We keep hearing from small cabinet shops that hinge holes are their slowest job. They want a bench machine, worked by hand with a handle, that bores the 35 mm cup and both 3 mm screw pilots of a concealed hinge in one pull. Please design us one. We expect to build 400 a year. Parts and labour should stay near €400 each, or we can't hit our selling price.

The hinge pattern is fixed: pilots 48 mm apart, 6 mm further from the door's edge than the cup's centre, all within 0.2 mm. It has to take ordinary 70 mm boring bits with flatted 10 mm shanks. Doors are 16 to 25 mm thick and cups up to 14 mm deep. The cup's centre must be adjustable from 21 to 45 mm from the door's edge, and from 100 to 180 mm from either end of the door, repeating within 0.3 mm along the door. On a long door, nothing that sets that distance may get in the way. The door mustn't lift with the bits as they come out.

It should fit a bench space 600 wide, 450 deep and 600 high, including the handle's swing, and weigh no more than 30 kg. These shops have a 220 V, 10 A single-phase socket, no compressed air and plenty of dust. Plan for a hundred hinges a day. The pull at the handle should stay under 170 N. Somebody will heave on it after it has reached depth, so it must take 250 N there without harm. The bits must not be under power while the machine stands at rest.

The designer's answer:

**What the door and the hand ask for**

The hinge pattern puts each pilot √(24² + 6²) = 24.74 mm from the cup's axis. Three driven spindles must fit at that spacing, so it governs the whole head.

I allow 250 N of thrust for the three bits together, to be confirmed by boring trials. The second load case is the 250 N heave against the depth stop. The third is a door pushed against the fence with 100 N.

**Motor above the bits, head moving**

Doors are long and heavy, so the door lies still on a table and the head comes down. The motor could stand behind the guides and drive by belt. It is 148 mm across, and with the handle down the machine already needs 369 mm of depth to the back of the upright, so that layout would reach about 517 mm against 450. I put the motor directly above the cup spindle. The machine is then 519 mm high, inside the 600.

The motor is a bought 1.1 kW single-phase unit running at 2,880 rpm, with a standard 43 mm neck. Its torque is 1,100 / (2π × 48) = 3.6 N·m. The cup's rim runs at π × 0.035 × 48 = 5.3 m/s.

**Three spindles 24.74 mm apart**

Each spindle runs in two sealed 6900 bearings, 22 mm outside, which leaves 2.7 mm of aluminium between seats. The next common size for a 10 mm shaft is 26 mm outside and would overlap its neighbour.

Three equal gears, module 1.25 with 20 teeth, join the spindles at 1:1. The outer two turn backwards, so the pilots are left-hand drills. Idlers would avoid that, but they need more shafts and bearings in a crowded case.

The housing's three seats are bored in one set-up, because the 0.2 mm pattern depends on them. A slotted coupling drives the middle spindle through a 5.7 mm tang in a 6 mm slot. Motor and spindle each keep their own bearings and may sit 0.15 mm out of line.

**Two columns against twist and tipping**

A single round column would need a key to resist the cutting torque. Two 16 mm hardened columns 90 mm apart take it as 3.6 / 0.09 = 40 N each. Bought linear ball blocks with seals run on them, 85 mm long.

The heave is the worse case. Near the top of the stroke the lever multiplies by 5.5, so the stop can see about 1,400 N. The links push 40 mm in front of the columns, and the moving weight of 174 N, mostly the head, hangs about 103 mm in front. That gives (1,400 × 0.040 + 174 × 0.103) / 2 = 37 N·m per column, or 98 MPa at the tapped ends.

**Stroke and handle**

Raised, the bits' points stand 32 mm above the table, 7 mm clear of the thickest door. A 14 mm cup in a 16 mm door needs 31.5 mm of travel. The stroke is 40 mm.

Two 320 mm arms pivot on the upright and push the carriage through links from eyes 85 mm out. The ratio falls from 5.5 to 4.0 down the stroke. At the bottom the return springs push 432 N, the pad 75 N and the bits 250 N, while the moving weight helps with 174 N. The hand gives 583 / 4.0 = 146 N before friction. With 250 mm arms it would be 187 N, over the limit.

Under the heave each arm carries 125 N × 235 mm = 29 N·m at the eye 85 mm out. The 28 × 5 mm section, less the 10 mm hole, sees 47 MPa.

Two coil springs round the columns lift the head: 2 × 2.43 N/mm × 49 mm = 238 N against 174 N. A nut on a threaded rod lands on the bridge plate to set the depth, and a second nut locks it.

**Holding the door down**

A 68 mm nylon pad hangs 2 mm below the bits' points, so it lands first and leaves last. Its spring gives 21 N at rest and 75 N after 35 mm of travel. At a 13 mm cup it is 1.53 N/mm × 30.5 mm = 47 N. The barrel sits 57 mm in front of the cup's axis, which clears the gear cover by 1 mm.

**Fence and end stops**

The fence is a 500 mm aluminium extrusion with a T-slot above and below. It slides on two slotted wings, and its face can stand 19 to 60 mm from the cup's axis. Small blocks under the wings stop it before it meets the cutter, which has a 17.5 mm radius.

Each end stop is a steel finger that hangs in front of the fence and flips up for a long door. A loose hinge would spoil the repeat, so the finger is ground to 4.5 mm and turns between a bush's rim and a washer with 0.05 mm of float. Cocked across the 12 mm washer, its tip 36 mm away moves 0.05 × 36 / 12 = 0.15 mm either way.

**Power off at rest**

A plunger switch on the bridge is held open by the raised head and closes about 3 mm down. It is in series with the rocker switch on the motor's box.

**Making 400 a year near €400**

The cost aim rules out castings and moulds. The base, upright, carriage and wings are laser-cut and folded steel, powder coated. That asks for holes clear of bends and masked threads. Arms, links, bracket and bench lugs are flat laser-cut plate.

The fence justifies an extrusion die, because milling two T-slots along every bar would take longer. Housing and stop blocks are milled from bar, and the neck is turned, milled and slit. Feet, bushes, barrel, plunger and pad are turned. Gears are hobbed, case hardened and ground in the bore. Spindles are prehardened steel, with only the tang hardened further.

Motor, ball blocks, bearings, bits, clamp levers, switches and screws are bought.

**Order of assembly**

1. Weld ribs, upright and bench lugs to the base and coat them. Add wings and table.
2. Stand feet and columns on the base and drop on the springs.
3. Fix the coupling on the motor's shaft. Bolt blocks, depth lug and motor to the carriage and lower it over the columns.
4. Fit the bridge, run the head up and down to align the columns, then tighten and run the depth nuts on.
5. Build the spindles, slide them into the housing, grease, and close with the neck.
6. Push the gear head onto the motor's neck and tighten the collar. Fit bits, hold-down, links, arms and handle.
7. Fit the fence and stops, complete the wiring, test the earth, and bore a trial hole.

**Check against the brief**

- Pattern within 0.2 mm: to be tested on bored doors.
- Bits: met, with 10 mm sockets and a set screw on each flat.
- Doors and depth: met but for one pairing. The pad clears a 25 mm door by 5 mm, and a 14 mm cup in a 16 mm door leaves 8.5 mm of stroke. The cutter's point and the pilots then end only 0.5 mm short of the far face, or 0.3 mm with the spindles' end float. That pairing stays open until the bought bits' points and lengths are measured, and such a door needs a trial hole first.
- Edge distance: met, 19 to 60 mm.
- End distance: met, from 100 mm out to 206 mm. Repeat is 0.15 mm either way by calculation, to be tested. That uses up the whole 0.3 mm unless each door is pushed home, so the finger's float may have to shrink. The fingers flip clear.
- Door held down: to be tested.
- Size: met at 500 × 422 × 519 mm, handle down and bench lugs included. Mass: about 27 kg with an assumed motor weight and without the guard asked for below, so the complete machine is to be weighed against the 30 kg.
- Pull: 146 N before friction and an estimated 150 N with it, to be tested. This peak comes only at full stroke.
- 250 N heave: 47 MPa in the arms and about 100 MPa in the columns by calculation; the ball blocks' moment rating must still be checked against 37 N·m each, and the whole load path is to be proof tested. Near the top of the stroke the heave also tips the machine forward, with 167 N × 0.50 m − 186 N × 0.05 m = 74 N·m against about 265 N × 0.20 m = 53 N·m from its weight. Two steel lugs welded behind the base therefore take 6 mm wood screws into the bench, which hold the other 21 N·m with 21 / 0.37 = 57 N between them. The screws aren't in the parts list yet; they must come in the box, and the shop must drive them before the first pull.
- Supply: 220 V single phase and no air, met. At full load the motor draws 1,100 / 220 = 5 A before losses, so its rated current is to be checked against the 10 A. The motor starts on every stroke, so whether the 10 A fuse holds is to be tested.
- Dust and a hundred hinges a day: to be tested. Bearings and blocks are sealed.
- Power off at rest: met, though the bits coast after the head is up.
- Hands kept off the bits: missed. A hand reaching for the door could meet the coasting bits, so before release the machine needs a guard. A skirt fixed to the gear head would not do: to let a 14 mm cup be bored it must end 14 + 1.5 = 15.5 mm above the points, and the cutter's whole edge lies in the lowest 10 mm. The guard has to slide up on the door as the pad does, without turning into the bits, and the fence can come within 1.5 mm of the cutter. Its guide, its shape at the fence and the way to change bits are still to be worked out, and the model does not yet have it.
- €400: not costed. Folded steel, turned parts and bought guides serve it, but parts and labour must be priced at 400 a year before release.

Three weak spots stay open. The lever's eyes have 0.4 mm of side float at each face to absorb folding errors, so the handle feels slightly loose. The spindles have 0.2 mm of end float, which goes into cup depth. Shims can take up either if trials call for it. With a 25 mm door the motor starts only about 4 mm before the points touch, so the user must pause there. The motor's run-up has to be timed; if a normal pull outruns it, the head must rest higher, for which 8.5 mm of stroke is spare.

design.py (build123d, millimetres) builds the pieces and their assembly, and ends with product, the parts list, where each made piece names the folder of its shop programs. Part 1 of 2:

FILE: design.py
"""Benchtop hinge boring machine: one stroke bores a 35 mm cup and two pilots."""
from math import acos, asin, atan2, cos, degrees, hypot, pi, radians, sin, sqrt, tan

from build123d import *


# Names in _X, _Y and _Z are places in the machine with its head up; y runs back from the table's front edge.
SIDES = (-1, 1)
UP = (Align.CENTER, Align.CENTER, Align.MIN)
DOWN = (Align.CENTER, Align.CENTER, Align.MAX)
CLEAR = {4: 4.5, 5: 5.5, 6: 6.6, 8: 9}  # clearance holes
M4, M5, M6, M8 = 2, 2.5, 3, 4  # radii of tapped holes
BREAK, WASHER_T, LOCK_T = 0.5, 1.6, 0.5
SHEET, FLAT = 4, 5  # folded pieces, bent at one thickness; flat levers

# Base and table
BASE_W, BASE_D, BASE_H, BASE_T = 360, 355, 32, 3
ARCH_W, ARCH_H, ARCH_LEAN, FOOT_R = 196, 16, 3, 5
SKIRT_Z = 6  # lower edge of the side skirts
RIB_Y, RIB_GAP = (263, 325), 0.25  # cross ribs under the upright
BENCH_X, BENCH_W, BENCH_L, BENCH_HOLE = 140, 40, 25, 13  # lugs behind the base, screwed to the bench against tipping
TABLE_D, TABLE_T, BAND_T = 255, 18, 1  # faced board
TABLE_Z = BASE_H + TABLE_T
TABLE_SCREWS = [(s * 140, y) for y in (50, 210) for s in SIDES]
WOOD_PILOT, WOOD_DEPTH = 2.8, 14
CUP_RELIEF, PILOT_RELIEF = 36.5, 4.5  # holes under the bits

# Wings, fence and stops
WING_W, WING_L, WING_Y, WING_R = 51, 86, 213, 6
WING_BOLTS, WING_BOLT_Z = (-25, 25), 15
GLIDE_D, GLIDE_T = 22, 1  # acetal discs on the fence screws keep the fence off the wings' coat
WING_Z = TABLE_Z - GLIDE_T
SLOT_X, SLOT_L, SLOT_W = 217, 64, 6.5
SCALE_X, SCALE_L, SCALE_W, SCALE_T, SCALE_PLAY, SCALE_SEAT = 200, 84, 12, 0.8, 0.4, 1
TICK_W, TICK_DEEP = 0.2, 0.3
FENCE_L, FENCE_D, FENCE_H, FENCE_Y, RULE_H = 500, 25, 28, 227.5, 13.5
LEAST_SETBACK, BUTT_W, BUTT_L, BUTT_T = 19, 12, 20, 6  # blocks under the wings keep the fence off the cutter
T_NECK, T_LIP, T_W, T_H, T_DEEP, T_NUT_H = 8, 3, 17, 6.4, 12, 6  # T-slots for 8 mm slot nuts, deeper for the screws' tips
FENCE_Z = TABLE_Z + FENCE_H
STOP_L, STOP_D, STOP_H, STOP_R = 30, 21, 14, 3
TONGUE_W, TONGUE_H, STOP_TAP = 7.6, 2, 13
STOP_X, LEVER_TURN, LEVER_BACK = (-213, 210), (-30, 162), 23  # right end of each block; its lever, and how far from that end
FINGER_H, FINGER_R, FINGER_REACH, FINGER_W, FINGER_DROP = 8, 7.5, 22, 9, 28
FINGER_Z = FENCE_Z + FINGER_H
FINGER_T, FINGER_RIM, FINGER_FLOAT = 4.5, 2.5, 0.05  # ground on both faces, a finger runs closely between its bush's rim and the washer, so the stop repeats
FINGER_BUSH_L = FINGER_RIM + FINGER_T + FINGER_FLOAT

# Upright and guides
AXIS_Y, MOTOR_H, STROKE = 172, 80, 40  # motor feet and stroke
UPRIGHT_W, UPRIGHT_D, UPRIGHT_Y, UPRIGHT_Z = 164, 64, 327, 304
CARRIAGE_W, CARRIAGE_D, CARRIAGE_Z, FLANGE_H = 150, 34, 194, 121
CARRIAGE_H, FLANGE_D, CORNER_R = 242, 20, 3  # behind the motor the flanges are shallower
CARRIAGE_Y = AXIS_Y + MOTOR_H + SHEET
BLOCK_W, BLOCK_H, BLOCK_L, BLOCK_AXIS = 50, 38.5, 85, 19  # linear ball block SC16LUU
BLOCK_HOLES = [(s * 18, BLOCK_L / 2 + t * 30) for s in SIDES for t in SIDES]
COLUMN_D, COLUMN_X, COLUMN_Y, COLUMN_TAP = 16, 45, CARRIAGE_Y + BLOCK_AXIS, 20  # tapped ends
SEAT_D, SEAT_TOP_D, SEAT_H, SEAT_CONE, SEAT_FLOOR, SEAT_BORE = 31, 25, 44, (36, 40), 10, 16.05  # column feet
BUFFER_D, BUFFER_H, BLOCK_WASHER = 28, 8, 3  # washers keep spring and buffer off the blocks' seals
BRIDGE_W, BRIDGE_D, BRIDGE_T, BRIDGE_HOLE, BRIDGE_PLAY = 144, 60, 10, 10, 2  # wide holes and slots take up the welding
BRIDGE_Y, BRIDGE_Z = UPRIGHT_Y - SHEET - BRIDGE_D / 2, CARRIAGE_Z + BLOCK_L + BLOCK_WASHER + BUFFER_H
COLUMN_L = BRIDGE_Z - BASE_H - SEAT_FLOOR
RETURN = {"wire": 2.5, "outer": 23, "active_coils": 19, "free_length": 164, "fitted_length": CARRIAGE_Z - BLOCK_WASHER - BASE_H - SEAT_H}  # the pair lifts 238 N against 174 N of head and lever
LUG_W, LUG_L, LUG_H, LUG_Z, LUG_SCREW, M5_DEPTH = 30, 58, 25, 255, 9, 12  # depth stop
ROD_L, ROD_Z, ROD_PITCH, KNURLED_H = 150, 390, 1.25, 18.4  # a nut on top keeps the bits off the steel base
SWITCH_Y, SWITCH_Z, SWITCH_BUSH, SWITCH_HOLE = 306, BRIDGE_Z + BRIDGE_T + 3, 17, 12.5  # set by its two nuts
STOP_NUT_Z = BRIDGE_Z + BRIDGE_T + STROKE

# Lever
PIVOT_Y, PIVOT_Z, ARM_L, CRANK, ARM_W, ARM_RISE = 288, 283, 320, 85, 28, 42
LINK_L, LINK_W, LINK_Y, HANDLE_D, HANDLE_TAP = 110, 20, 235, 28, 18
EYE, BUSH_D, BUSH_BORE, BUSH_RIM_D, BUSH_RIM = 10, 9.9, 6.2, 14, 1.6
EYE_FLOAT = 0.4  # at each side of an eye; it takes up the width of the folded channels
EYE_OFF, BUSH_L = BUSH_RIM + EYE_FLOAT, BUSH_RIM + FLAT + 2 * EYE_FLOAT
ARM_X, LINK_X = UPRIGHT_W / 2 + EYE_OFF, CARRIAGE_W / 2 + EYE_OFF
KNEE_Y, KNEE_Z = PIVOT_Y - CRANK * cos(radians(ARM_RISE)), PIVOT_Z + CRANK * sin(radians(ARM_RISE))
GRIP_Y, GRIP_Z = PIVOT_Y - ARM_L * cos(radians(ARM_RISE)), PIVOT_Z + ARM_L * sin(radians(ARM_RISE))
LINK_Z = KNEE_Z - sqrt(LINK_L**2 - (LINK_Y - KNEE_Y) ** 2)

# Gear head; places in plan are from the cup's axis
PILOTS = [(s * 24, -6) for s in SIDES]  # hinge pattern 48/6
SPINDLES = [(0, 0), *PILOTS]
HOUSING_Z, JOINT_Z, CASE_D, CASE_FLATS = 158, 216, 88, 50
RIM_D, RIM_FLATS, RIM_T, COVER_T = 107, 74, 14, 12
COVER_SCREWS = [(s * 36.5, t * 29) for t in SIDES for s in SIDES]
DOWELS, DOWEL_D, DOWEL_L, DOWEL_HOLE = [(s * 47, 0) for s in SIDES], 4, 12, 7
BEARING_D, BEARING_T, BEARING_SEAT, BEARING_WAY, LIP_D, LIP_T = 22, 6, 22.01, 22.5, 19, 5  # sealed bearing 6900; its standing outer ring slides into an H7 seat
BALL_CIRCLE, BALL_D = 16, 3
CHAMBER_D, CHAMBER_H, CLIP_ROOM, END_FLOAT = 31, 31, 10, 0.2  # the gears run in grease
NECK_D, NECK_H, COLLAR_D, COLLAR_OFF, COLLAR_H = 61, 64, 71, 4.5, 27
SPIGOT_D, SPIGOT_DEEP = 43, 50  # 43 mm Euro neck
CLAMP_X, CLAMP_H, CLAMP_SEAT, CLAMP_BORE = 29, 50, 13, 13.5
SLIT, SAW_D, SAW_AT = 1.5, 80, (49, 66)
MODULE, TEETH, SHIFT, BACKLASH, GEAR_W, GEAR_BORE = 1.25, 20, -0.1, 0.15, 12, 10
GEAR_D = MODULE * (TEETH + 2 + 2 * SHIFT)
KEY_W, KEY_L, KEY_FLOOR, KEY_ROOF = 3, 10, 3.2, 6.4  # key DIN 6885 A 3x3x10
BEARING_Z = HOUSING_Z + LIP_T
SPACER_D, SPACER_BORE, SPACER_L = 13.5, 10.2, (JOINT_Z - BEARING_Z - BEARING_T - GEAR_W) / 2
GEAR_Z = BEARING_Z + BEARING_T + SPACER_L
NOSE_Z, NOSE_D, NOSE_L, STEM_D, GRUB_H = 124, 18, 37, 10.01, 15
SHANK_D, SOCKET_L, SHANK_FLAT, BIT_L, CUP_D, PILOT_D = 10, 28, 4, 70, 35, 3  # boring bits with a flatted 10 mm shank
CLIP_Z, CLIP_D, CLIP_W = JOINT_Z + BEARING_T, 9.6, 1.1  # groove for DIN 471 10
PILOT_TOP_Z, TANG_Z, TANG_L, TANG_W = 225, 239, 9, 5.7  # the hardened, greased tang floats in the coupling's slot, so motor and spindle each run in their own bearings
COUPLING_Z, COUPLING_D, COUPLING_L, JAW_W, JAW_H, COUPLING_GRUB = 231, 26, 31, 6, 9, 19
ROOT_R = 0.5  # at the roots of tang and slot
SHAFT_D, SHAFT_IN, SHAFT_FLAT = 14, 18, 6

# Hold-down
BRACKET_Z, PRESS_OFF, BRACKET_W, BRACKET_HEEL, BRACKET_KNEE = JOINT_Z + COVER_T, 57, 90, 14, 33
PRESS_Y = AXIS_Y - PRESS_OFF
BARREL_D, BARREL_L = 38, 79
BARREL_BORE, BARREL_ROOF, MOUTH_D, MOUTH_PITCH, MOUTH_L = 24, 13, 27, 1.5, 11.5
BARREL_Z = BRACKET_Z - BARREL_L
GUIDE_D, GUIDE_RIM, GUIDE_L, GUIDE_BORE, RELIEF_D, RELIEF_L, PIN_R, PIN_D, PIN_DEEP = 32, 3, 9, 16, 24.8, 3, 10.2, 2.5, 3
PAD_Z, PAD_D, PAD_RIM, PAD_CONE, PAD_H, PAD_HUB = 80, 68, 10, 16, 21, 30
INSERT_D, INSERT_L, INSERT_HOLE = 9, 12, 14  # heat-set insert M8
PLUNGER_D, PLUNGER_L, PRESS_TRAVEL = 15.93, BARREL_Z + GUIDE_L - PAD_Z - PAD_H, 35
PISTON_D, PISTON_T, PEG_D, STUD_D, STUD_PITCH, STUD_L, STUD_NECK = 23.8, 4, 14, 8, 1.25, 13, 6.2  # at rest the piston still reaches past the threaded mouth into the bore
PRESS_SPRING_Z = BARREL_Z + GUIDE_L + PISTON_T
PRESS = {"wire": 1.6, "outer": 20, "active_coils": 7, "free_length": 67, "fitted_length": BRACKET_Z - BARREL_ROOF - PRESS_SPRING_Z}  # 21 to 75 N
PEG_L = PRESS["fitted_length"] - PRESS_TRAVEL

# Motor and its terminal box
SHIELD_Z, FRAME_Z, COWL_Z, TOP_Z, MOTOR_R, CORE_R = JOINT_Z + NECK_H, 312, 448, 519, 74, 64
MOTOR_BOLTS = [(s * 50, z) for z in (332, 422) for s in SIDES]  # tapped pads
BOX_W, BOX_H, BOX_D, BOX_WALL, BOX_Y, BOX_Z, LID_T = 90, 121, 36, 2.5, 104, 363, 12
LID_SCREWS = [(s * 38.5, t * 53.5) for s in SIDES for t in SIDES]
ROCKER_X, GLAND_X, TOP_Y, BOX_TOP = -18, 21, 85, BOX_Z + BOX_H / 2
STUDS, EARTH, CAPACITOR_UP, FUSE = [(x, 18) for x in (-20, 0, 20)], (30, 2), -27, (12, 33)
LUGS = [(-24, CAPACITOR_UP + 29), (FUSE[0] + 19, FUSE[1])]  # of capacitor and fuse holder
BOND_X, BOND_Y, BOND_Z, BOND_TAP = 45, 296, JOINT_Z + COVER_T / 2, 8  # earth screws in bridge, carriage and neck
CORD_D, CORD_CLIP_X, CORD_CLIP_Z = 6.5, -10, 275  # three cores of 1 mm2
COWL_SCREW_Z, PLUG_AT = 453, (-365, 322, 9)


def polar(r, angle):
    return r * cos(radians(angle)), r * sin(radians(angle))


def channel(width, depth, t):
    """Section of a folded channel: its back on y = 0, its legs toward -y."""
    with BuildSketch() as s:
        with Locations((0, -depth)):
            RectangleRounded(width, 2 * depth, 2 * t)
            RectangleRounded(width - 2 * t, 2 * (depth - t), t, mode=Mode.SUBTRACT)
        Rectangle(width, depth, align=(Align.CENTER, Align.MAX), mode=Mode.INTERSECT)
    return s.sketch


def flatted(d, flats):
    """A circle with two flats."""
    with BuildSketch() as s:
        Circle(d / 2)
        Rectangle(2 * d, flats, mode=Mode.INTERSECT)
    return s.sketch


def ends(part):
    """The outer rims at both ends of a round piece."""
    levels = part.edges().filter_by(GeomType.CIRCLE).group_by(Axis.Z)
    return [levels[i].sort_by(SortBy.RADIUS)[-1] for i in (0, -1)]


# ---- Frame

def make_base():
    with BuildPart() as p:
        with BuildSketch(Plane.YZ), Locations((BASE_D / 2, BASE_H)):
            add(channel(BASE_D, BASE_H, BASE_T))
        extrude(amount=BASE_W / 2, both=True)
        with BuildSketch(Plane.XZ) as front:
            Rectangle(BASE_W, 2 * BASE_H, align=(Align.CENTER, Align.MIN))
            Polygon((-ARCH_W / 2 - ARCH_LEAN, 0), (ARCH_W / 2 + ARCH_LEAN, 0), (ARCH_W / 2, ARCH_H), (-ARCH_W / 2, ARCH_H), align=None, mode=Mode.SUBTRACT)
            fillet(front.vertices(), FOOT_R)
        extrude(amount=-BASE_D, mode=Mode.INTERSECT)
        with Locations(*[(s * BASE_W / 2, BASE_D / 2, BASE_H) for s in SIDES]):  # corner reliefs
            Box(6 * BASE_T, BASE_D - 4 * BASE_T, 4 * BASE_T, mode=Mode.SUBTRACT)
        with BuildSketch(Plane.XZ.offset(-BASE_D / 2)), Locations((0, BASE_H)):
            add(channel(BASE_W, BASE_H - SKIRT_Z, BASE_T))
        extrude(amount=BASE_D / 2 - 3 * BASE_T, both=True)
        with Locations(*[(s * COLUMN_X, COLUMN_Y) for s in SIDES]):
            Hole(CLEAR[8] / 2)
        with Locations(*[Plane.YZ.shift_origin((0, WING_Y + y, WING_BOLT_Z)) for y in WING_BOLTS]):
            Hole(CLEAR[6] / 2)
        with Locations(*[Pos(x, y, BASE_H - BASE_T) * Rot(180, 0, 0) for x, y in TABLE_SCREWS]):
            CounterSinkHole(CLEAR[4] / 2, 4, counter_sink_angle=90)
    return p.part


def make_rib():
    with BuildPart() as p:
        with BuildSketch() as s:
            Rectangle(BASE_W - 2 * (BASE_T + RIB_GAP), BASE_H - BASE_T - SKIRT_Z, align=(Align.CENTER, Align.MAX))
            chamfer(s.vertices().group_by(Axis.Y)[-1], BASE_T)
        extrude(amount=FLAT)
    return p.part


def make_bench_lug():
    """Origin: on the bench, in the edge welded to the base."""
    with BuildPart() as p:
        Box(BENCH_W, BENCH_L, FLAT, align=(Align.CENTER, Align.MIN, Align.MIN))
        fillet(p.edges().filter_by(Axis.Z).group_by(Axis.Y)[-1], FOOT_R)
        with Locations((0, BENCH_HOLE)):
            Hole(CLEAR[6] / 2)
    return p.part


def make_table():
    with BuildPart() as p:
        with Locations((0, (TABLE_D + BAND_T) / 2)):
            Box(BASE_W, TABLE_D - BAND_T, TABLE_T, align=UP)
        with Locations(*TABLE_SCREWS):
            Hole(WOOD_PILOT / 2, WOOD_DEPTH)
        with Locations((0, AXIS_Y)):
            Hole(CUP_RELIEF / 2)
            with Locations(*PILOTS):
                Hole(PILOT_RELIEF / 2)
    return p.part


def make_edge_band():
    with BuildPart() as p:
        Box(BASE_W, BAND_T, TABLE_T)
    return p.part


def folded_wing():
    """Origin: on top, in the face that lies against the base."""
    with BuildPart() as p:
        with BuildSketch(Plane.XZ), Locations((2 * WING_W, 0)):
            add(channel(4 * WING_W, WING_Z - SKIRT_Z, SHEET))
        extrude(amount=WING_L / 2, both=True)
        split(bisect_by=Plane.YZ.offset(WING_W), keep=Keep.BOTTOM)
        fillet(p.edges().filter_by(Axis.Z).group_by(Axis.X)[-1], WING_R)
        with BuildSketch(), Locations((SLOT_X - BASE_W / 2, 0)):
            SlotCenterToCenter(SLOT_L, SLOT_W, rotation=90)
        extrude(amount=-SHEET, mode=Mode.SUBTRACT)
        with Locations(*[Plane.YZ.shift_origin((0, y, WING_BOLT_Z - WING_Z)) for y in WING_BOLTS]):
            Hole(CLEAR[6] / 2)
    return p.part


def make_wing():
    with BuildPart() as p:
        add(folded_wing())
        with Locations((SCALE_X - BASE_W / 2, 0)):  # seat of the scale
            Box(SCALE_W + SCALE_PLAY, WING_L, SCALE_SEAT, align=DOWN, mode=Mode.SUBTRACT)
    return p.part


def make_fence_butt():
    with BuildPart() as p:
        Box(BUTT_W, BUTT_L, BUTT_T, align=(Align.CENTER, Align.MAX, Align.MAX))
    return p.part


def make_upright():
    """Origin: at the foot of its back."""
    with BuildPart() as p:
        with BuildSketch():
            add(channel(UPRIGHT_W, UPRIGHT_D, SHEET))
        extrude(amount=UPRIGHT_Z - BASE_H)
        fillet(p.edges().filter_by(Axis.X).group_by(Axis.Z)[-1].group_by(Axis.Y)[0], CORNER_R)
        with Locations(Plane.YZ.shift_origin((0, PIVOT_Y - UPRIGHT_Y, PIVOT_Z - BASE_H))):
            Hole(M6)
        with BuildSketch(Plane.XZ):
            with Locations(*[(s * COLUMN_X, BRIDGE_Z + BRIDGE_T / 2 - BASE_H) for s in SIDES]):
                SlotCenterToCenter(BRIDGE_PLAY, CLEAR[5], rotation=90)
            with Locations((CORD_CLIP_X, CORD_CLIP_Z - BASE_H)):
                Circle(M4)
        extrude(amount=SHEET, mode=Mode.SUBTRACT)
    return p.part


def make_bridge():
    with BuildPart() as p:
        Box(BRIDGE_W, BRIDGE_D, BRIDGE_T, align=UP)
        with Locations(*[(x, COLUMN_Y - BRIDGE_Y) for x in (-COLUMN_X, 0, COLUMN_X)]):
            Hole(BRIDGE_HOLE / 2)
        with Locations((0, SWITCH_Y - BRIDGE_Y)):
            Hole(SWITCH_HOLE / 2)
        with Locations((BOND_X, BOND_Y - BRIDGE_Y)):
            Hole(M4)
        with Locations(*[Pos(s * COLUMN_X, BRIDGE_D / 2, BRIDGE_T / 2) * Rot(-90, 0, 0) for s in SIDES]):
            Hole(M5, M5_DEPTH)
    return p.part


def make_column():
    with BuildPart() as p:
        Cylinder(COLUMN_D / 2, COLUMN_L, align=UP)
        chamfer(ends(p), BREAK)
        with Locations((0, 0, 0), (0, 0, COLUMN_L)):
            Hole(M8, COLUMN_TAP)
    return p.part


def make_column_foot():
    with BuildPart() as p:
        with BuildSketch(Plane.XZ):
            Polygon((0, 0), (SEAT_D / 2, 0), (SEAT_D / 2, SEAT_CONE[0]), (SEAT_TOP_D / 2, SEAT_CONE[1]), (SEAT_TOP_D / 2, SEAT_H), (0, SEAT_H), align=None)
        revolve()
        with Locations((0, 0, SEAT_H)):
            CounterBoreHole(CLEAR[8] / 2, SEAT_BORE / 2, SEAT_H - SEAT_FLOOR)
    return p.part


def make_ring(outer, bore, length):
    with BuildPart() as p:
        Cylinder(outer / 2, length, align=UP)
        Hole(bore / 2)
    return p.part


def make_spring(sizes):
    return make_ring(sizes["outer"], sizes["outer"] - 2 * sizes["wire"], sizes["fitted_length"])


# ---- Fence and stops

def fence_section():
    with BuildSketch() as s:
        Rectangle(FENCE_D, FENCE_H)
        with PolarLocations(FENCE_H / 2, 2, start_angle=90):
            Rectangle(2 * T_DEEP, T_NECK, mode=Mode.SUBTRACT)
        with GridLocations(0, FENCE_H - 2 * T_LIP - T_H, 1, 2):
            Rectangle(T_W, T_H, mode=Mode.SUBTRACT)
        fillet(s.vertices(), BREAK)
        with Locations((-FENCE_D / 2, RULE_H - FENCE_H / 2)):
            Rectangle(2 * SCALE_SEAT, SCALE_W + SCALE_PLAY, mode=Mode.SUBTRACT)
    return s.sketch


def make_fence():
    with BuildPart() as p:
        with BuildSketch(Plane.YZ):
            add(fence_section())
        extrude(amount=FENCE_L / 2, both=True)
    return p.part


def make_fence_glide():
    return make_ring(GLIDE_D, CLEAR[6], GLIDE_T)


def ticks(length):
    """Place and length of each millimetre tick, counted from the middle."""
    return [(x, 7 if x % 10 == 0 else 5 if x % 5 == 0 else 3) for x in range(1 - length // 2, length // 2)]


def make_scale(length=SCALE_L):
    with BuildPart() as p:
        Box(length, SCALE_W, SCALE_T, align=UP)
        with BuildSketch(Plane.XY.offset(SCALE_T)):
            add([Pos(x, (SCALE_W - long) / 2) * Face.make_rect(TICK_W, long) for x, long in ticks(length)])
        extrude(amount=-TICK_DEEP, mode=Mode.SUBTRACT)
    return p.part


def make_rule():
    return make_scale(FENCE_L)


def make_stop_block():
    """Origin: on the fence, at the finger's end."""
    with BuildPart() as p:
        with Locations((-STOP_L / 2, 0)):
            Box(STOP_L, STOP_D, STOP_H, align=UP)
            fillet(p.edges().filter_by(Axis.X).group_by(Axis.Z)[-1], STOP_R)
            Box(STOP_L, TONGUE_W, TONGUE_H, align=DOWN)
        with Locations((-LEVER_BACK, 0)):
            Hole(BUSH_BORE / 2)
        with Locations(Plane.YZ.shift_origin((0, 0, FINGER_H))):
            Hole(M6, STOP_TAP)
    return p.part

def make_finger():
    """Origin: on its pivot; the heel at -FINGER_H lies on the fence."""
    back = FINGER_W - FINGER_REACH
    with BuildPart() as p:
        with BuildSketch() as s:
            Polygon((0, FINGER_R), (-FINGER_REACH, FINGER_R), (-FINGER_REACH, -FINGER_DROP), (back, -FINGER_DROP), (back, -FINGER_H), (-FINGER_R, -FINGER_H), (0, -FINGER_R + 1), align=None)
            fillet(s.vertices().group_by(Axis.Y)[0], 4)
            fillet(s.vertices().group_by(Axis.Y)[-1].sort_by(Axis.X)[0], 5)
            Circle(FINGER_R)
        extrude(amount=FINGER_T, dir=(0, 0, 1))
        with Locations(Rot(180, 0, 0)):
            CounterSinkHole(EYE / 2, EYE / 2 + BREAK, counter_sink_angle=90)  # clears the root of the bush's rim
    return p.part


# ---- Carriage and lever

def carriage_screws():
    """Places of the M5 screws for the ball blocks and the depth lug, across and up from the lower edge."""
    return [(s * COLUMN_X + x, z) for s in SIDES for x, z in BLOCK_HOLES] + [(s * LUG_SCREW, LUG_Z + LUG_H / 2 - CARRIAGE_Z) for s in SIDES]

def make_carriage():
    """Origin: at the lower edge of its back."""
    with BuildPart() as p:
        with BuildSketch():
            add(channel(CARRIAGE_W, CARRIAGE_D, SHEET))
        extrude(amount=CARRIAGE_H)
        with Locations((0, -FLANGE_D, FLANGE_H)):  # room for the link nuts
            Box(CARRIAGE_W, CARRIAGE_D, CARRIAGE_H, align=(Align.CENTER, Align.MAX, Align.MIN), mode=Mode.SUBTRACT)
        fillet([e for e in p.edges().filter_by(Axis.X) if e.center().Y < -2 * SHEET], CORNER_R)
        with Locations(Plane.YZ.shift_origin((0, LINK_Y - CARRIAGE_Y, LINK_Z - CARRIAGE_Z))):
            Hole(M6)  # tapped in the flanges themselves, with no nut behind
        with Locations(Plane.XZ):
            with Locations((0, BOND_Z - CARRIAGE_Z)):
                Hole(M4)
            with Locations(*carriage_screws()):
                Hole(CLEAR[5] / 2)
            with Locations(*[(x, z - CARRIAGE_Z) for x, z in MOTOR_BOLTS]):
                Hole(CLEAR[8] / 2)
    return p.part


def make_depth_lug():
    """Origin: at the lower edge of the face on the carriage."""
    with BuildPart() as p:
        Box(LUG_W, LUG_L, LUG_H, align=(Align.CENTER, Align.MIN, Align.MIN))
        with Locations((0, BLOCK_AXIS)):
            Hole(M8)
        with Locations(*[Plane.XZ.shift_origin((s * LUG_SCREW, 0, LUG_H / 2)) for s in SIDES]):
            Hole(M5, M5_DEPTH)
    return p.part


def make_arm():
    with BuildPart() as p:
        with BuildSketch():
            SlotCenterPoint((ARM_L / 2, 0), (0, 0), ARM_W)
        extrude(amount=FLAT)
        with Locations((0, 0), (CRANK, 0)):
            Hole(EYE / 2)
        with Locations((ARM_L, 0)):
            Hole(CLEAR[6] / 2)
    return p.part


def make_link():
    with BuildPart() as p:
        with BuildSketch():
            SlotCenterPoint((LINK_L / 2, 0), (0, 0), LINK_W)
        extrude(amount=FLAT)
        Hole(EYE / 2)
        with Locations((LINK_L, 0)):
            Hole(M6)
    return p.part


def make_pivot_bush(rim=BUSH_RIM, length=BUSH_L):
    with BuildPart() as p:
        Cylinder(BUSH_RIM_D / 2, rim, align=UP)
        Cylinder(BUSH_D / 2, length, align=UP)
        Hole(BUSH_BORE / 2)
    return p.part


def make_finger_bush():
    return make_pivot_bush(FINGER_RIM, FINGER_BUSH_L)


def make_handle():
    with BuildPart() as p:
        Cylinder(HANDLE_D / 2, 2 * ARM_X, align=UP)
        chamfer(ends(p), BREAK)
        with Locations((0, 0, 0), (0, 0, 2 * ARM_X)):
            Hole(M6, HANDLE_TAP)
    return p.part


# ---- Gear head

def chamber():
    """Plan of the room in which the gears run."""
    x, y = PILOTS[1]
    with BuildSketch() as s, Locations((0, y / 2)):
        RectangleRounded(2 * x + CHAMBER_D, CHAMBER_D - y, CHAMBER_D / 2)
    return s.sketch


def make_housing():
    """Origin: in the joint face."""
    height = JOINT_Z - HOUSING_Z
    with BuildPart() as p:
        extrude(flatted(RIM_D, RIM_FLATS), -RIM_T)
        extrude(flatted(CASE_D, CASE_FLATS), -height)
        extrude(chamber(), -CHAMBER_H, mode=Mode.SUBTRACT)
        with Locations(*SPINDLES):
            Hole(BEARING_WAY / 2, height - LIP_T - BEARING_T)
            CounterBoreHole(LIP_D / 2, BEARING_SEAT / 2, height - LIP_T + END_FLOAT)
        with Locations(*COVER_SCREWS):
            Hole(M6)
        with Locations(*DOWELS):
            Hole(DOWEL_D / 2 - 0.005, DOWEL_HOLE)
    return p.part


def make_neck():
    """Gear cover with the clamp collar. Origin: in the joint face."""
    under = NECK_H - COLLAR_H
    with BuildPart() as p:
        extrude(flatted(RIM_D, RIM_FLATS), COVER_T)
        Cylinder(NECK_D / 2, under, align=UP)
        with Locations((COLLAR_OFF, 0, under)):
            Cylinder(COLLAR_D / 2, COLLAR_H, align=UP)
        with Locations((0, 0, NECK_H)):
            CounterBoreHole(LIP_D / 2, SPIGOT_D / 2, SPIGOT_DEEP)
        with Locations(*SPINDLES):
            Hole(BEARING_SEAT / 2, BEARING_T)
            Hole(LIP_D / 2, CLIP_ROOM)
        with Locations(*COVER_SCREWS):
            Hole(CLEAR[6] / 2, COVER_T)
        with Locations(*DOWELS):
            Hole(DOWEL_D / 2 + 0.01, DOWEL_HOLE)
        with Locations(Plane.XZ.shift_origin((0, 0, BOND_Z - JOINT_Z)).offset(-RIM_FLATS / 2)):
            Hole(M4, BOND_TAP)
        with Locations((0, 0, under)):  # the two saw cuts that free the jaws
            Box(COLLAR_D, COLLAR_D, SLIT, align=(Align.MIN, Align.CENTER, Align.MAX), mode=Mode.SUBTRACT)
        with Locations(Plane.XZ):
            with Locations(SAW_AT):
                Cylinder(SAW_D / 2, SLIT, mode=Mode.SUBTRACT)
            with Locations((CLAMP_X, CLAMP_H)):
                Hole(M8)
                Cylinder(CLEAR[8] / 2, COLLAR_D, align=UP, mode=Mode.SUBTRACT)
            with Locations((CLAMP_X, CLAMP_H, CLAMP_SEAT)):
                Cylinder(CLAMP_BORE / 2, COLLAR_D, align=UP, mode=Mode.SUBTRACT)
    return p.part


def make_pilot_spindle(top=PILOT_TOP_Z):
    """Prehardened bar. Origin: at the socket's mouth; key and set screw lie toward +x."""
    with BuildPart() as p:
        Cylinder(NOSE_D / 2, NOSE_L, align=UP)
        Cylinder(SPACER_D / 2, BEARING_Z - NOSE_Z, align=UP)
        Cylinder(STEM_D / 2, top - NOSE_Z, align=UP)
        chamfer(ends(p), BREAK)
        add(Pos(0, 0, CLIP_Z - NOSE_Z) * make_ring(NOSE_D, CLIP_D, CLIP_W), mode=Mode.SUBTRACT)
        Hole(SHANK_D / 2, SOCKET_L)
        with BuildSketch(Plane.YZ.offset(KEY_FLOOR)), Locations((0, GEAR_Z + GEAR_W / 2 - NOSE_Z)):
            SlotOverall(KEY_L, KEY_W, rotation=90)
        extrude(amount=KEY_W, mode=Mode.SUBTRACT)
        with Locations(Plane.YZ.shift_origin((0, 0, GRUB_H))):
            Cylinder(M5, NOSE_D, align=UP, mode=Mode.SUBTRACT)
    return p.part


def make_cup_spindle():
    with BuildPart() as p:
        add(make_pilot_spindle(TANG_Z))
        with BuildSketch(Plane.YZ), Locations((0, TANG_Z - NOSE_Z)), GridLocations(TANG_W + STEM_D, 0, 2, 1):
            RectangleRounded(STEM_D, 2 * TANG_L, ROOT_R)
        extrude(amount=STEM_D, both=True, mode=Mode.SUBTRACT)
    return p.part


def make_gear():
    """Involute teeth at 20 degrees; one tooth and the keyway lie on +x."""
    pitch_r, tip_r, slope = MODULE * TEETH / 2, GEAR_D / 2, radians(20)
    base_r, root_r = pitch_r * cos(slope), tip_r - 2.25 * MODULE
    involute = lambda r: tan(acos(base_r / r)) - acos(base_r / r)
    half = (pi / 2 + 2 * SHIFT * tan(slope) - BACKLASH / 2 / MODULE) / TEETH + involute(pitch_r)
    flank = [polar(r, degrees(half - involute(r))) for r in (base_r + (tip_r - base_r) * k / 4 for k in range(5))]
    with BuildPart() as p:
        with BuildSketch(mode=Mode.PRIVATE) as tooth:
            with BuildLine():
                Polyline((0, 0), polar(root_r, degrees(half) + 2), polar(root_r + 0.3, degrees(half) + 0.3), flank[0])
                Spline(*flank)
                Line(flank[-1], (tip_r, 0))
                mirror(about=Plane.XZ)
            make_face()
        with BuildSketch():
            Circle(root_r)
            with PolarLocations(0, TEETH):
                add(tooth.sketch)
            Circle(GEAR_BORE / 2, mode=Mode.SUBTRACT)
            Rectangle(KEY_ROOF, KEY_W, align=(Align.MIN, Align.CENTER), mode=Mode.SUBTRACT)
        extrude(amount=GEAR_W, dir=(0, 0, 1))
    return p.part


def make_spacer():
    return make_ring(SPACER_D, SPACER_BORE, SPACER_L)


def make_coupling():
    with BuildPart() as p:
        Cylinder(COUPLING_D / 2, COUPLING_L, align=UP)
        chamfer(ends(p), BREAK)
        with Locations((0, 0, COUPLING_L)):
            Hole(SHAFT_D / 2, SHAFT_IN)
        with BuildSketch(Plane.YZ):
            RectangleRounded(JAW_W, 2 * JAW_H, ROOT_R)
        extrude(amount=COUPLING_D, both=True, mode=Mode.SUBTRACT)
        with Locations((0, 0, COUPLING_GRUB)), PolarLocations(0, 2, angular_range=180):
            Cylinder(M5, COUPLING_D, rotation=(0, 90, 0), align=UP, mode=Mode.SUBTRACT)
    return p.part


# ---- Hold-down

def make_bracket():
    """Origin: on the cup's axis."""
    x, y = polar(BARREL_D / 2, -40)
    half = [(BRACKET_W / 2, -BRACKET_HEEL), (BRACKET_W / 2, -BRACKET_KNEE), (x, y - PRESS_OFF)]
    with BuildPart() as p:
        with BuildSketch() as s:
            Polygon(*[(-x, y) for x, y in half], *half[::-1], align=None)
            fillet([v for v in s.vertices() if v.Y > -PRESS_OFF], WING_R)
            with Locations((0, -PRESS_OFF)):
                Circle(BARREL_D / 2)
                Circle(CLEAR[8] / 2, mode=Mode.SUBTRACT)
            Circle(NECK_D / 2 + 1, mode=Mode.SUBTRACT)
            with Locations(*COVER_SCREWS[:2]):
                Circle(CLEAR[6] / 2, mode=Mode.SUBTRACT)
        extrude(amount=SHEET, dir=(0, 0, 1))
    return p.part


def make_barrel():
    with BuildPart() as p:
        Cylinder(BARREL_D / 2, BARREL_L, align=UP)
        chamfer(ends(p), BREAK)
        Hole(MOUTH_D / 2, MOUTH_L)
        Hole(BARREL_BORE / 2, BARREL_L - BARREL_ROOF)
        Hole(M8)
    return p.part


def make_guide_nut():
    """Origin: in the face that seats on the barrel."""
    with BuildPart() as p:
        Cylinder(GUIDE_D / 2, GUIDE_RIM, align=DOWN)
        Cylinder(MOUTH_D / 2, GUIDE_L, align=UP)
        chamfer(ends(p)[1], 1)
        add(make_ring(GUIDE_D, RELIEF_D, RELIEF_L), mode=Mode.SUBTRACT)
        Hole(GUIDE_BORE / 2)
        with Locations(*[(0, s * PIN_R, -GUIDE_RIM) for s in SIDES]):  # for a pin spanner
            Hole(PIN_D / 2, PIN_DEEP)
    return p.part


def make_plunger():
    """Origin: in the shoulder that seats on the pad."""
    with BuildPart() as p:
        Cylinder(STUD_D / 2, STUD_L, align=DOWN)
        Cylinder(PLUNGER_D / 2, PLUNGER_L, align=UP)
        with Locations((0, 0, PLUNGER_L)):
            Cylinder(PISTON_D / 2, PISTON_T, align=UP)
            chamfer(ends(p)[1], BREAK)  # leads the piston into the bore
            Cylinder(PEG_D / 2, PISTON_T + PEG_L, align=UP)
        chamfer(ends(p), 1)
        add(Pos(0, 0, -RELIEF_L) * make_ring(PLUNGER_D, STUD_NECK, RELIEF_L), mode=Mode.SUBTRACT)
    return p.part


def pad_section():
    """Half the pad: x is the radius, y the height."""
    corners = {(PAD_D / 2, 0): 2, (PAD_D / 2, PAD_RIM): 3, (PAD_HUB / 2, PAD_CONE): 5, (PAD_HUB / 2, PAD_H): 1}
    with BuildSketch() as s:
        Polygon((0, 0), *corners, (0, PAD_H), align=None)
        for corner, radius in corners.items():
            fillet(s.vertices().sort_by_distance((*corner, 0))[0], radius)
    return s.sketch


def make_pad():
    with BuildPart() as p:
        with BuildSketch(Plane.XZ):
            add(pad_section())
        revolve()
        with Locations((0, 0, PAD_H)):
            Hole(INSERT_D / 2, INSERT_HOLE)
    return p.part


# ---- Bought parts

def make_screw(d, length, head, high, key, dome=0):
    """Cap screw, or with a dome a button head."""
    with BuildPart() as p:
        Cylinder(head / 2, high, align=UP)
        fillet(ends(p)[1], dome or high / 10)
        Cylinder(d / 2, length, align=DOWN)
        with BuildSketch(Plane.XY.offset(high)):
            RegularPolygon(key / 2, 6, major_radius=False)
        extrude(amount=-0.55 * high, mode=Mode.SUBTRACT)
    return p.part


def cap_screw(d, length):
    return make_screw(d, length, {5: 8.5, 6: 10, 8: 13}[d], d, {5: 4, 6: 5, 8: 6}[d])


def button_screw(d, length):
    return make_screw(d, length, 1.75 * d, 0.55 * d, d / 2 + 1, dome=0.45 * d)


def pan_screw(length):
    with BuildPart() as p:
        Cylinder(4, 3.1, align=UP)
        fillet(ends(p)[1], 1.7)
        Cylinder(2, length, align=DOWN)
        with Locations((0, 0, 3.1)), PolarLocations(0, 2, angular_range=180):
            Box(4.4, 1, 3.6, mode=Mode.SUBTRACT)
    return p.part


def wood_screw():
    with BuildPart() as p:
        with BuildSketch(Plane.XZ):
            Polygon((0, 0), (0, -16), (2, -11.2), (2, -2), (4, 0), align=None)
        revolve()
    return p.part


def set_screw(length):
    with BuildPart() as p:
        Cylinder(M5, length, align=DOWN)
        chamfer(ends(p)[0], 0.6)
        with BuildSketch():
            RegularPolygon(1.25, 6, major_radius=False)
        extrude(amount=-2, mode=Mode.SUBTRACT)
    return p.part


def hex_nut(d, flats, high):
    with BuildPart() as p:
        with BuildSketch():
            RegularPolygon(flats / 2, 6, major_radius=False)
        extrude(amount=high)
        Hole(d / 2)
    return p.part


def nyloc_nut(d, flats, high):
    with BuildPart() as p:
        add(hex_nut(d, flats, high))
        add(make_ring(flats - 1, d, high + 0.3 * d))
    return p.part


def insert():
    with BuildPart() as p:
        Cylinder(INSERT_D / 2, INSERT_L, align=DOWN)
        Hole(STUD_D / 2)
    return p.part


def knurled_nut():
    with BuildPart() as p:
        Cylinder(8, KNURLED_H, align=UP)
        with Locations((0, 0, KNURLED_H)):
            Cylinder(16, 8, align=DOWN)
        Hole(4)
    return p.part


def thumb_screw():
    with BuildPart() as p:
        with Locations((0, 0, 10)):
            Cylinder(12, 5, align=UP)
            with PolarLocations(12, 24):
                Hole(0.8)
        Cylinder(6, 10, align=UP)
        Cylinder(3, 16, align=DOWN)
    return p.part


def slot_nut():
    with BuildPart() as p:
        Box(16, T_W - 1, T_NUT_H, align=UP)
        Hole(3)
    return p.part


def clamp_lever():
    with BuildPart() as p:
        Cylinder(3, 25, align=DOWN)
        Cylinder(5, 8, align=UP)
        with Locations((0, 0, 8)):
            Cylinder(7, 17, align=UP)
            fillet(ends(p)[1], 2)
            Cylinder(3.5, 19, align=UP)
        with BuildSketch(Plane.YZ.offset(3)), Locations((0, 21)):
            RectangleRounded(10, 8, 2)
        with BuildSketch(Plane.YZ.offset(42)), Locations((0, 35)):
            RectangleRounded(7, 5, 2)
        loft()
        with BuildSketch(Plane.XZ), Locations((43, 34.5)):
            SlotOverall(16, 7, rotation=20)
        extrude(amount=4, both=True)
    return p.part


def ball_block():
    """Origin: on its axis, at the lower end; the mounting face looks toward -y."""
    with BuildPart() as p:
        with Locations((0, BLOCK_H / 2 - BLOCK_AXIS)):
            Box(BLOCK_W, BLOCK_H, BLOCK_L, align=UP)
        chamfer(p.edges().filter_by(Axis.Z).group_by(Axis.Y)[-1], 6)
        Hole(COLUMN_D / 2 + 0.02)
        with Locations(Plane.XZ.offset(BLOCK_AXIS)), Locations(*BLOCK_HOLES):
            Hole(2.5, M5_DEPTH)
    return p.part


def inner_ring():
    with BuildPart() as p:
        add(make_ring(13.8, 10, BEARING_T))
        with Locations((0, 0, BEARING_T / 2)):  # raceway
            Torus(BALL_CIRCLE / 2, BALL_D / 2 + 0.02, mode=Mode.SUBTRACT)
    return p.part


def outer_ring():
    with BuildPart() as p:
        add(make_ring(BEARING_D, 14, BEARING_T))
        with Locations((0, 0, BEARING_T / 2)):
            Torus(BALL_CIRCLE / 2, BALL_D / 2)
    return p.part


def key():
    with BuildPart() as p:
        with BuildSketch(Plane.YZ.offset(KEY_FLOOR)):
            SlotOverall(KEY_L, KEY_W, rotation=90)
        extrude(amount=KEY_W)
    return p.part


def circlip():
    with BuildPart() as p:
        add(make_ring(SPACER_D, CLIP_D, 1))
        with Locations((CLIP_D / 2, 0)):
            Box(5, 2, 3, mode=Mode.SUBTRACT)
    return p.part


def shank():
    """Origin: at the socket's mouth."""
    with BuildPart() as p:
        Cylinder(SHANK_D / 2 - 0.015, SOCKET_L, align=UP)
        chamfer(ends(p)[1], 1)
        with Locations((SHANK_FLAT, 0, 3)):
            Box(3, SHANK_D, SOCKET_L, align=(Align.MIN, Align.CENTER, Align.MIN), mode=Mode.SUBTRACT)
    return p.part


def cup_cutter():
    """Right-hand: two raked edges and a centre point."""
    tip, r = SOCKET_L - BIT_L, CUP_D / 2
    edge = tip + 1.5
    with BuildPart() as p:
        with BuildSketch(Plane.XZ):
            Polygon((0, 0), (0, tip), (1.5, edge), (r, edge), (r, edge + 8), (7, edge + 10), (4.9, edge + 14), (4.9, 0), align=None)
        revolve()
        with BuildSketch(Plane.YZ, mode=Mode.PRIVATE) as gullet:
            Polygon((0, edge), (7, edge + 12), (-12, edge + 12), (-12, edge - 1), (14, edge - 1), (14, edge + 2), align=None)
        chips = extrude(gullet.sketch, r, dir=(1, 0, 0), mode=Mode.PRIVATE)
        chips = split(chips, Plane((1.5, 0, edge), z_dir=(5, 0, -2)), mode=Mode.PRIVATE)
        with PolarLocations(0, 2, start_angle=90):
            add(chips, mode=Mode.SUBTRACT)
        add(shank())
    return p.part


def pilot_drill():
    """Left-hand twist drill."""
    tip, r, fluted = SOCKET_L - BIT_L, PILOT_D / 2, 30
    with BuildSketch(Plane.XY.offset(tip - 1)) as flutes, GridLocations(PILOT_D, 0, 2, 1):
        Circle(0.9)
    with BuildPart() as p:
        with BuildSketch(Plane.XZ):
            Polygon((0, 0), (0, tip), (r, tip + 1), (r, -6), (4.9, -1), (4.9, 0), align=None)
        revolve()
        add([Solid.extrude_linear_with_rotation(f, (0, 0, tip - 1), (0, 0, fluted), -450) for f in flutes.faces()], mode=Mode.SUBTRACT)
        add(shank())
    return p.part


def mesh_sleeve():
    """Origin: at the barrel's mouth."""
    around, row, top, waist, r0, r1 = 18, 7, 77, -35, BARREL_D / 2 - 0.15, PLUNGER_D / 2 + 0.5
    radius = lambda z: r0 if z > 0 else r0 + (r1 - r0) * z / waist
    with BuildPart() as p:
        with BuildSketch(Plane.XZ):
            inner = [(r0, top), (r0, 0), (r1, waist), (r1, waist - 4)]
            Polygon(*inner, *[(r + 0.6, z) for r, z in inner[::-1]], align=None)
        revolve()
        meshes = []
        for i, z in enumerate(range(top - row, waist + 3, -row)):
            w, h = pi * radius(z) / around - 0.8, row - 1.6
            diamond = Face(Wire.make_polygon([(radius(z) - 3, y, z + dz) for y, dz in ((w, 0), (0, h), (-w, 0), (0, -h))]))
            meshes += [Rot(0, 0, 360 * (k + i / 2) / around) * Solid.extrude(diamond, (6, 0, 0)) for k in range(around)]
        add(meshes, mode=Mode.SUBTRACT)
    return p.part

def motor_frame():
    """Origin: on the axis, at the lower end of the fins."""
    length = COWL_Z - FRAME_Z
    with BuildPart() as p:
        with BuildSketch():
            Circle(CORE_R)
            for start in (-52.5, 127.5):
                with PolarLocations(CORE_R - 1, 15, start_angle=start, angular_range=105, endpoint=True):
                    Rectangle(MOTOR_R - CORE_R + 1, 3, align=(Align.MIN, Align.CENTER))
            Rectangle(BOX_W - 8, AXIS_Y - BOX_Y, align=(Align.CENTER, Align.MAX))
            with Locations(*[(x, MOTOR_H) for x, _ in MOTOR_BOLTS[:2]]):
                Rectangle(22, 45, align=(Align.CENTER, Align.MAX))
        extrude(amount=length)
        with BuildSketch(Plane.XY.offset(length)):  # lugs for the cowl
            with PolarLocations(0, 2, angular_range=180):
                Rectangle(2 * MOTOR_R, 12)
            Circle(MOTOR_R - 1.5, mode=Mode.INTERSECT)
        extrude(amount=10)
        Hole(SHAFT_D / 2 + 0.02)
        with Locations((0, 0, COWL_SCREW_Z - FRAME_Z)), PolarLocations(MOTOR_R, 4):
            Cylinder(2, 24, rotation=(0, 90, 0), mode=Mode.SUBTRACT)
        with Locations(*[Plane.XZ.offset(-MOTOR_H).shift_origin((x, MOTOR_H, z - FRAME_Z)) for x, z in MOTOR_BOLTS]):
            Hole(4, 20)
        with Locations(Plane.XZ.offset(AXIS_Y - BOX_Y)), Locations(*[(x, BOX_Z + y - FRAME_Z) for x, y in (EARTH, *LUGS)]):
            Hole(2, 10)
    return p.part


def motor_shield():
    """Origin: in the shoulder of the spigot."""
    high, r = FRAME_Z - SHIELD_Z, SPIGOT_D / 2 - 0.015
    with BuildPart() as p:
        with BuildSketch(Plane.XZ):
            Polygon((16, -24), (r, -24), (r, 0), (34, 0), (34, 4), (54, 4), (60, 8), (60, high - 8), (CORE_R, high - 8), (CORE_R, high), (7.02, high), (7.02, -14), (16, -14), align=None)
        revolve()
        with Locations((0, 0, high)), PolarLocations(CORE_R, 4, start_angle=45):
            Cylinder(8, 12, align=DOWN)
    return p.part

def motor_cowl():
    high, r = TOP_Z - COWL_Z, MOTOR_R - 0.5
    with BuildPart() as p:
        Cylinder(r, high, align=UP)
        chamfer(ends(p)[1], 13)
        offset(amount=-1, openings=p.faces().sort_by(Axis.Z)[0], kind=Kind.INTERSECTION)
        with Locations(*[(x, y, high) for x in range(-45, 46, 10) for y in range(-45, 46, 10) if hypot(x, y) < 52]):
            Box(7, 7, 4, mode=Mode.SUBTRACT)
        with Locations((0, 0, COWL_SCREW_Z - COWL_Z)), PolarLocations(r, 4):
            Cylinder(CLEAR[4] / 2, 6, rotation=(0, 90, 0), mode=Mode.SUBTRACT)
    return p.part


def motor_rotor():
    """Shaft and fan. Origin: at the shaft's end."""
    length = TOP_Z - 22 - (COUPLING_Z + COUPLING_L - SHAFT_IN)
    with BuildPart() as p:
        Cylinder(SHAFT_D / 2 - 0.01, length, align=UP)
        chamfer(ends(p)[0], 1)
        with Locations((SHAFT_FLAT, 0)):
            Box(3, SHAFT_D, SHAFT_IN, align=(Align.MIN, Align.CENTER, Align.MIN), mode=Mode.SUBTRACT)
        with Locations((0, 0, length)), PolarLocations(0, 4, angular_range=180):
            Box(120, 2, 26, align=DOWN)
    return p.part


def terminal_box():
    """Origin: in the middle of its back; it opens toward +z, and +y is up."""
    top = Plane.XZ.offset(-BOX_H / 2)
    with BuildPart() as p:
        with BuildSketch():
            RectangleRounded(BOX_W, BOX_H, 6)
        extrude(amount=BOX_D)
        offset(amount=-BOX_WALL, openings=p.faces().sort_by(Axis.Z)[-1])
        with Locations(*LID_SCREWS):
            Cylinder(5, BOX_D, align=UP)
        with Locations(*[(x, y, BOX_D) for x, y in LID_SCREWS]):
            Hole(2, 12)
        with Locations(EARTH):
            Hole(6)
        with Locations(*LUGS):
            Hole(CLEAR[4] / 2)
        with Locations(top), Locations((0, BOX_Y - TOP_Y)):
            with Locations((ROCKER_X, 0)):
                Box(28, 13, 3 * BOX_WALL, mode=Mode.SUBTRACT)
                with GridLocations(39, 0, 2, 1):  # switch guards
                    Box(1.5, 16, 3.5, align=DOWN)
            with Locations((GLAND_X, 0)):
                Cylinder(13, 7, align=UP)
                Hole(10, 7)
    return p.part


def box_lid():
    with BuildPart() as p:
        with BuildSketch():
            RectangleRounded(BOX_W, BOX_H, 6)
        extrude(amount=LID_T)
        fillet(p.edges().group_by(Axis.Z)[-1], 5)
        Box(BOX_W - 26, BOX_H - 12, LID_T - BOX_WALL, align=UP, mode=Mode.SUBTRACT)
        with Locations((0, 0, LID_T)):
            with GridLocations(8.3, BOX_H - 30, 8, 2):  # ribs
                Box(1.4, 26, 2)
            Box(44, 57, 1, mode=Mode.SUBTRACT)
            with Locations(*LID_SCREWS):
                CounterBoreHole(CLEAR[4] / 2, 5, 7)
    return p.part


def terminal_board():
    with BuildPart() as p:
        with Locations(STUDS[1]):
            Box(58, 16, 8, align=UP)
        with Locations(*STUDS):
            Cylinder(2, 16, align=UP)
    return p.part


def capacitor():
    with BuildPart() as p:
        with Locations((0, CAPACITOR_UP)):
            Box(68, 45, 32, align=UP)
            fillet(p.edges().filter_by(Axis.Z), 3)
            with Locations(*[(s * 10, 25, 24) for s in SIDES]):
                Box(5, 8, 1)
        with Locations(LUGS[0]):
            Box(10, 14, 2, align=UP)
            Hole(CLEAR[4] / 2)
    return p.part


def fuse_holder():
    with BuildPart() as p:
        with Locations(FUSE):
            Box(26, 10, 14, align=UP)
        with Locations(LUGS[1]):
            Box(14, 10, 2, align=UP)
            Hole(CLEAR[4] / 2)
    return p.part


def rocker_switch():
    with BuildPart() as p:
        Box(28, 13, 20, align=DOWN)
        Box(31, 15, 1, align=UP)
        with BuildSketch(Plane.XZ):  # barbs under the box's wall
            Polygon((-14.5, -BOX_WALL), (-14, -8), (14, -8), (14.5, -BOX_WALL), align=None)
        extrude(amount=3, both=True)
        with Locations((0, 0, -3.5)):
            Box(25, 11, 10, mode=Mode.SUBTRACT)
        with Locations(*[(s * 6, 0, -20) for s in SIDES]):
            Box(1, 6, 8, align=DOWN)
    return p.part


def rocker():
    with BuildPart() as p:
        with BuildSketch(Plane.XZ):
            Polygon((-11, 0), (-9, -3), (9, -3), (11, 0), (10.5, 2), (0, 3.5), (-8, 7), align=None)
        extrude(amount=5.45, both=True)
    return p.part


def gland():
    with BuildPart() as p:
        with BuildSketch(Plane.XY.offset(3)):
            RegularPolygon(11, 6, major_radius=False, rotation=30)
        extrude(amount=16)
        with Locations((0, 0, 19)):
            Cylinder(11, 1.5, align=UP)
        Cylinder(10.5, 3, align=UP)
        Cylinder(10, 8, align=DOWN)
        with GridLocations(CORD_D + 1, 0, 2, 1):
            Hole(CORD_D / 2)
    return p.part


def cord_clip():
    """Origin: under its screw; the cord runs along y."""
    with BuildPart() as p:
        with Locations((-CORD_CLIP_X / 4, 0)):
            Box(15, 10, 1.5, align=UP)
        Hole(CLEAR[4] / 2)
        with Locations(Pos(-CORD_CLIP_X, 0, CORD_D / 2 + 1.5) * Rot(90, 0, 0)):
            Cylinder(CORD_D / 2 + 1.25, 10)
            Hole(CORD_D / 2)
    return p.part


def head_switch():
    """Origin: under its body; the threaded bush points down."""
    with BuildPart() as p:
        Box(50, 18, 24, align=UP)
        Cylinder(6, SWITCH_BUSH, align=DOWN)
        with Locations((0, 0, -SWITCH_BUSH)):
            Hole(3.55, 14)
    return p.part


def plug():
    with BuildPart() as p:
        Box(32, 34, 2 * PLUG_AT[2], align=(Align.MAX, Align.CENTER, Align.CENTER))
        chamfer(p.edges().filter_by(Axis.Z).group_by(Axis.X)[-1], 11)
        with Locations((-32, -8, -3), (-32, 8, -3), (-32, 0, 4)):
            Box(18, 1.5, 6, align=(Align.MAX, Align.CENTER, Align.CENTER))
    return p.part


if __name__ == "__main__":
    FLIP, FRONT, BACK = Rot(180, 0, 0), Rot(90, 0, 0), Rot(-90, 0, 0)
    sideways = lambda s, x, y, z: Pos(s * x, y, z) * Rot(0, 90 * s, 0)
    on_edge = lambda x, y, z, turn: Pos(x, y, z) * Plane.YZ.location * Rot(0, 0, turn)
    lift = lambda z: Pos(0, 0, z)
    axis, press = Pos(0, AXIS_Y), Pos(0, PRESS_Y)
    wings = [Pos(s * BASE_W / 2, WING_Y, WING_Z) * Rot(0, 0, 90 - 90 * s) for s in SIDES]
    columns = [Pos(s * COLUMN_X, COLUMN_Y) for s in SIDES]
    stops = [Pos(x, FENCE_Y, FENCE_Z) for x in STOP_X]
    fence_screws = [Pos(s * SLOT_X, FENCE_Y, WING_Z - SHEET) * FLIP for s in SIDES]
    main_pins = [sideways(s, UPRIGHT_W / 2, PIVOT_Y, PIVOT_Z) for s in SIDES]
    knee_pins = [sideways(s, LINK_X + FLAT, KNEE_Y, KNEE_Z) for s in SIDES]
    low_pins = [sideways(s, CARRIAGE_W / 2, LINK_Y, LINK_Z) for s in SIDES]
    finger_pins = [sideways(1, x, FENCE_Y, FINGER_Z) for x in STOP_X]
    pins = main_pins + knee_pins + low_pins
    bush_ends = [at * lift(BUSH_L) for at in pins] + [at * lift(FINGER_BUSH_L) for at in finger_pins]
    link_turn = degrees(atan2(KNEE_Z - LINK_Z, KNEE_Y - LINK_Y))
    tooth = 360 / TEETH
    in_mesh = lambda x, y: (2 * degrees(atan2(y, x)) + 180 - tooth / 2) % tooth - 7 * tooth
    spindles = [axis * Rot(0, 0, -90)] + [axis * Pos(x, y) * Rot(0, 0, in_mesh(x, y)) for x, y in PILOTS]
    bearings = [at * lift(z) for at in spindles for z in (BEARING_Z, JOINT_Z)]
    box = Pos(0, BOX_Y, BOX_Z) * FRONT
    box_floor = box * lift(BOX_WALL)
    rod = Pos(0, COLUMN_Y)
    earths = [box * Pos(EARTH), Pos(BOND_X, BOND_Y, BRIDGE_Z + BRIDGE_T), Pos(0, AXIS_Y + RIM_FLATS / 2, BOND_Z) * BACK, Pos(0, CARRIAGE_Y - SHEET, BOND_Z) * FRONT]
    cowl_screws = [axis * Rot(0, 0, 90 * k) * sideways(1, MOTOR_R - 0.5, 0, COWL_SCREW_Z) for k in range(4)]
    clip = Pos(CORD_CLIP_X, UPRIGHT_Y, CORD_CLIP_Z) * BACK
    # The fence's travel: forward until its screws' collars meet the butts, back to the ends of the slots
    SET_BACK = [AXIS_Y + LEAST_SETBACK + FENCE_D / 2 - FENCE_Y, WING_Y + (SLOT_L + SLOT_W) / 2 - M6 - FENCE_Y]
    wing, scale, column, foot, coil, block = make_wing(), make_scale(), make_column(), make_column_foot(), make_spring(RETURN), ball_block()
    arm, link, bush, gear, spacer, pilot_spindle, pilot = make_arm(), make_link(), make_pivot_bush(), make_gear(), make_spacer(), make_pilot_spindle(), pilot_drill()
    washer, lock_washer, nut, pivot_screw = make_ring(12, 6.4, WASHER_T), make_ring(8, 4.3, LOCK_T), hex_nut(6, 10, 5.2), button_screw(6, 20)

    assembly = Compound(children=[
        Pos() * make_base(),  # Base-1
        *[Pos(0, y + FLAT / 2, BASE_H - BASE_T) * FRONT * make_rib() for y in RIB_Y],  # Rib
        *[Pos(s * BENCH_X, BASE_D) * make_bench_lug() for s in SIDES],  # Bench lug
        Pos(0, UPRIGHT_Y, BASE_H) * make_upright(),  # Upright-1
        lift(BASE_H) * make_table(),  # Table-1
        Pos(0, BAND_T / 2, BASE_H + TABLE_T / 2) * make_edge_band(),  # Edge band-1
        *[Pos(x, y, BASE_H - BASE_T) * FLIP * wood_screw() for x, y in TABLE_SCREWS],  # Table screw
        *[at * wing for at in wings],  # Wing
        *[Pos(s * SLOT_X, FENCE_Y + SET_BACK[0] - 6, WING_Z - SHEET) * make_fence_butt() for s in SIDES],  # Fence butt
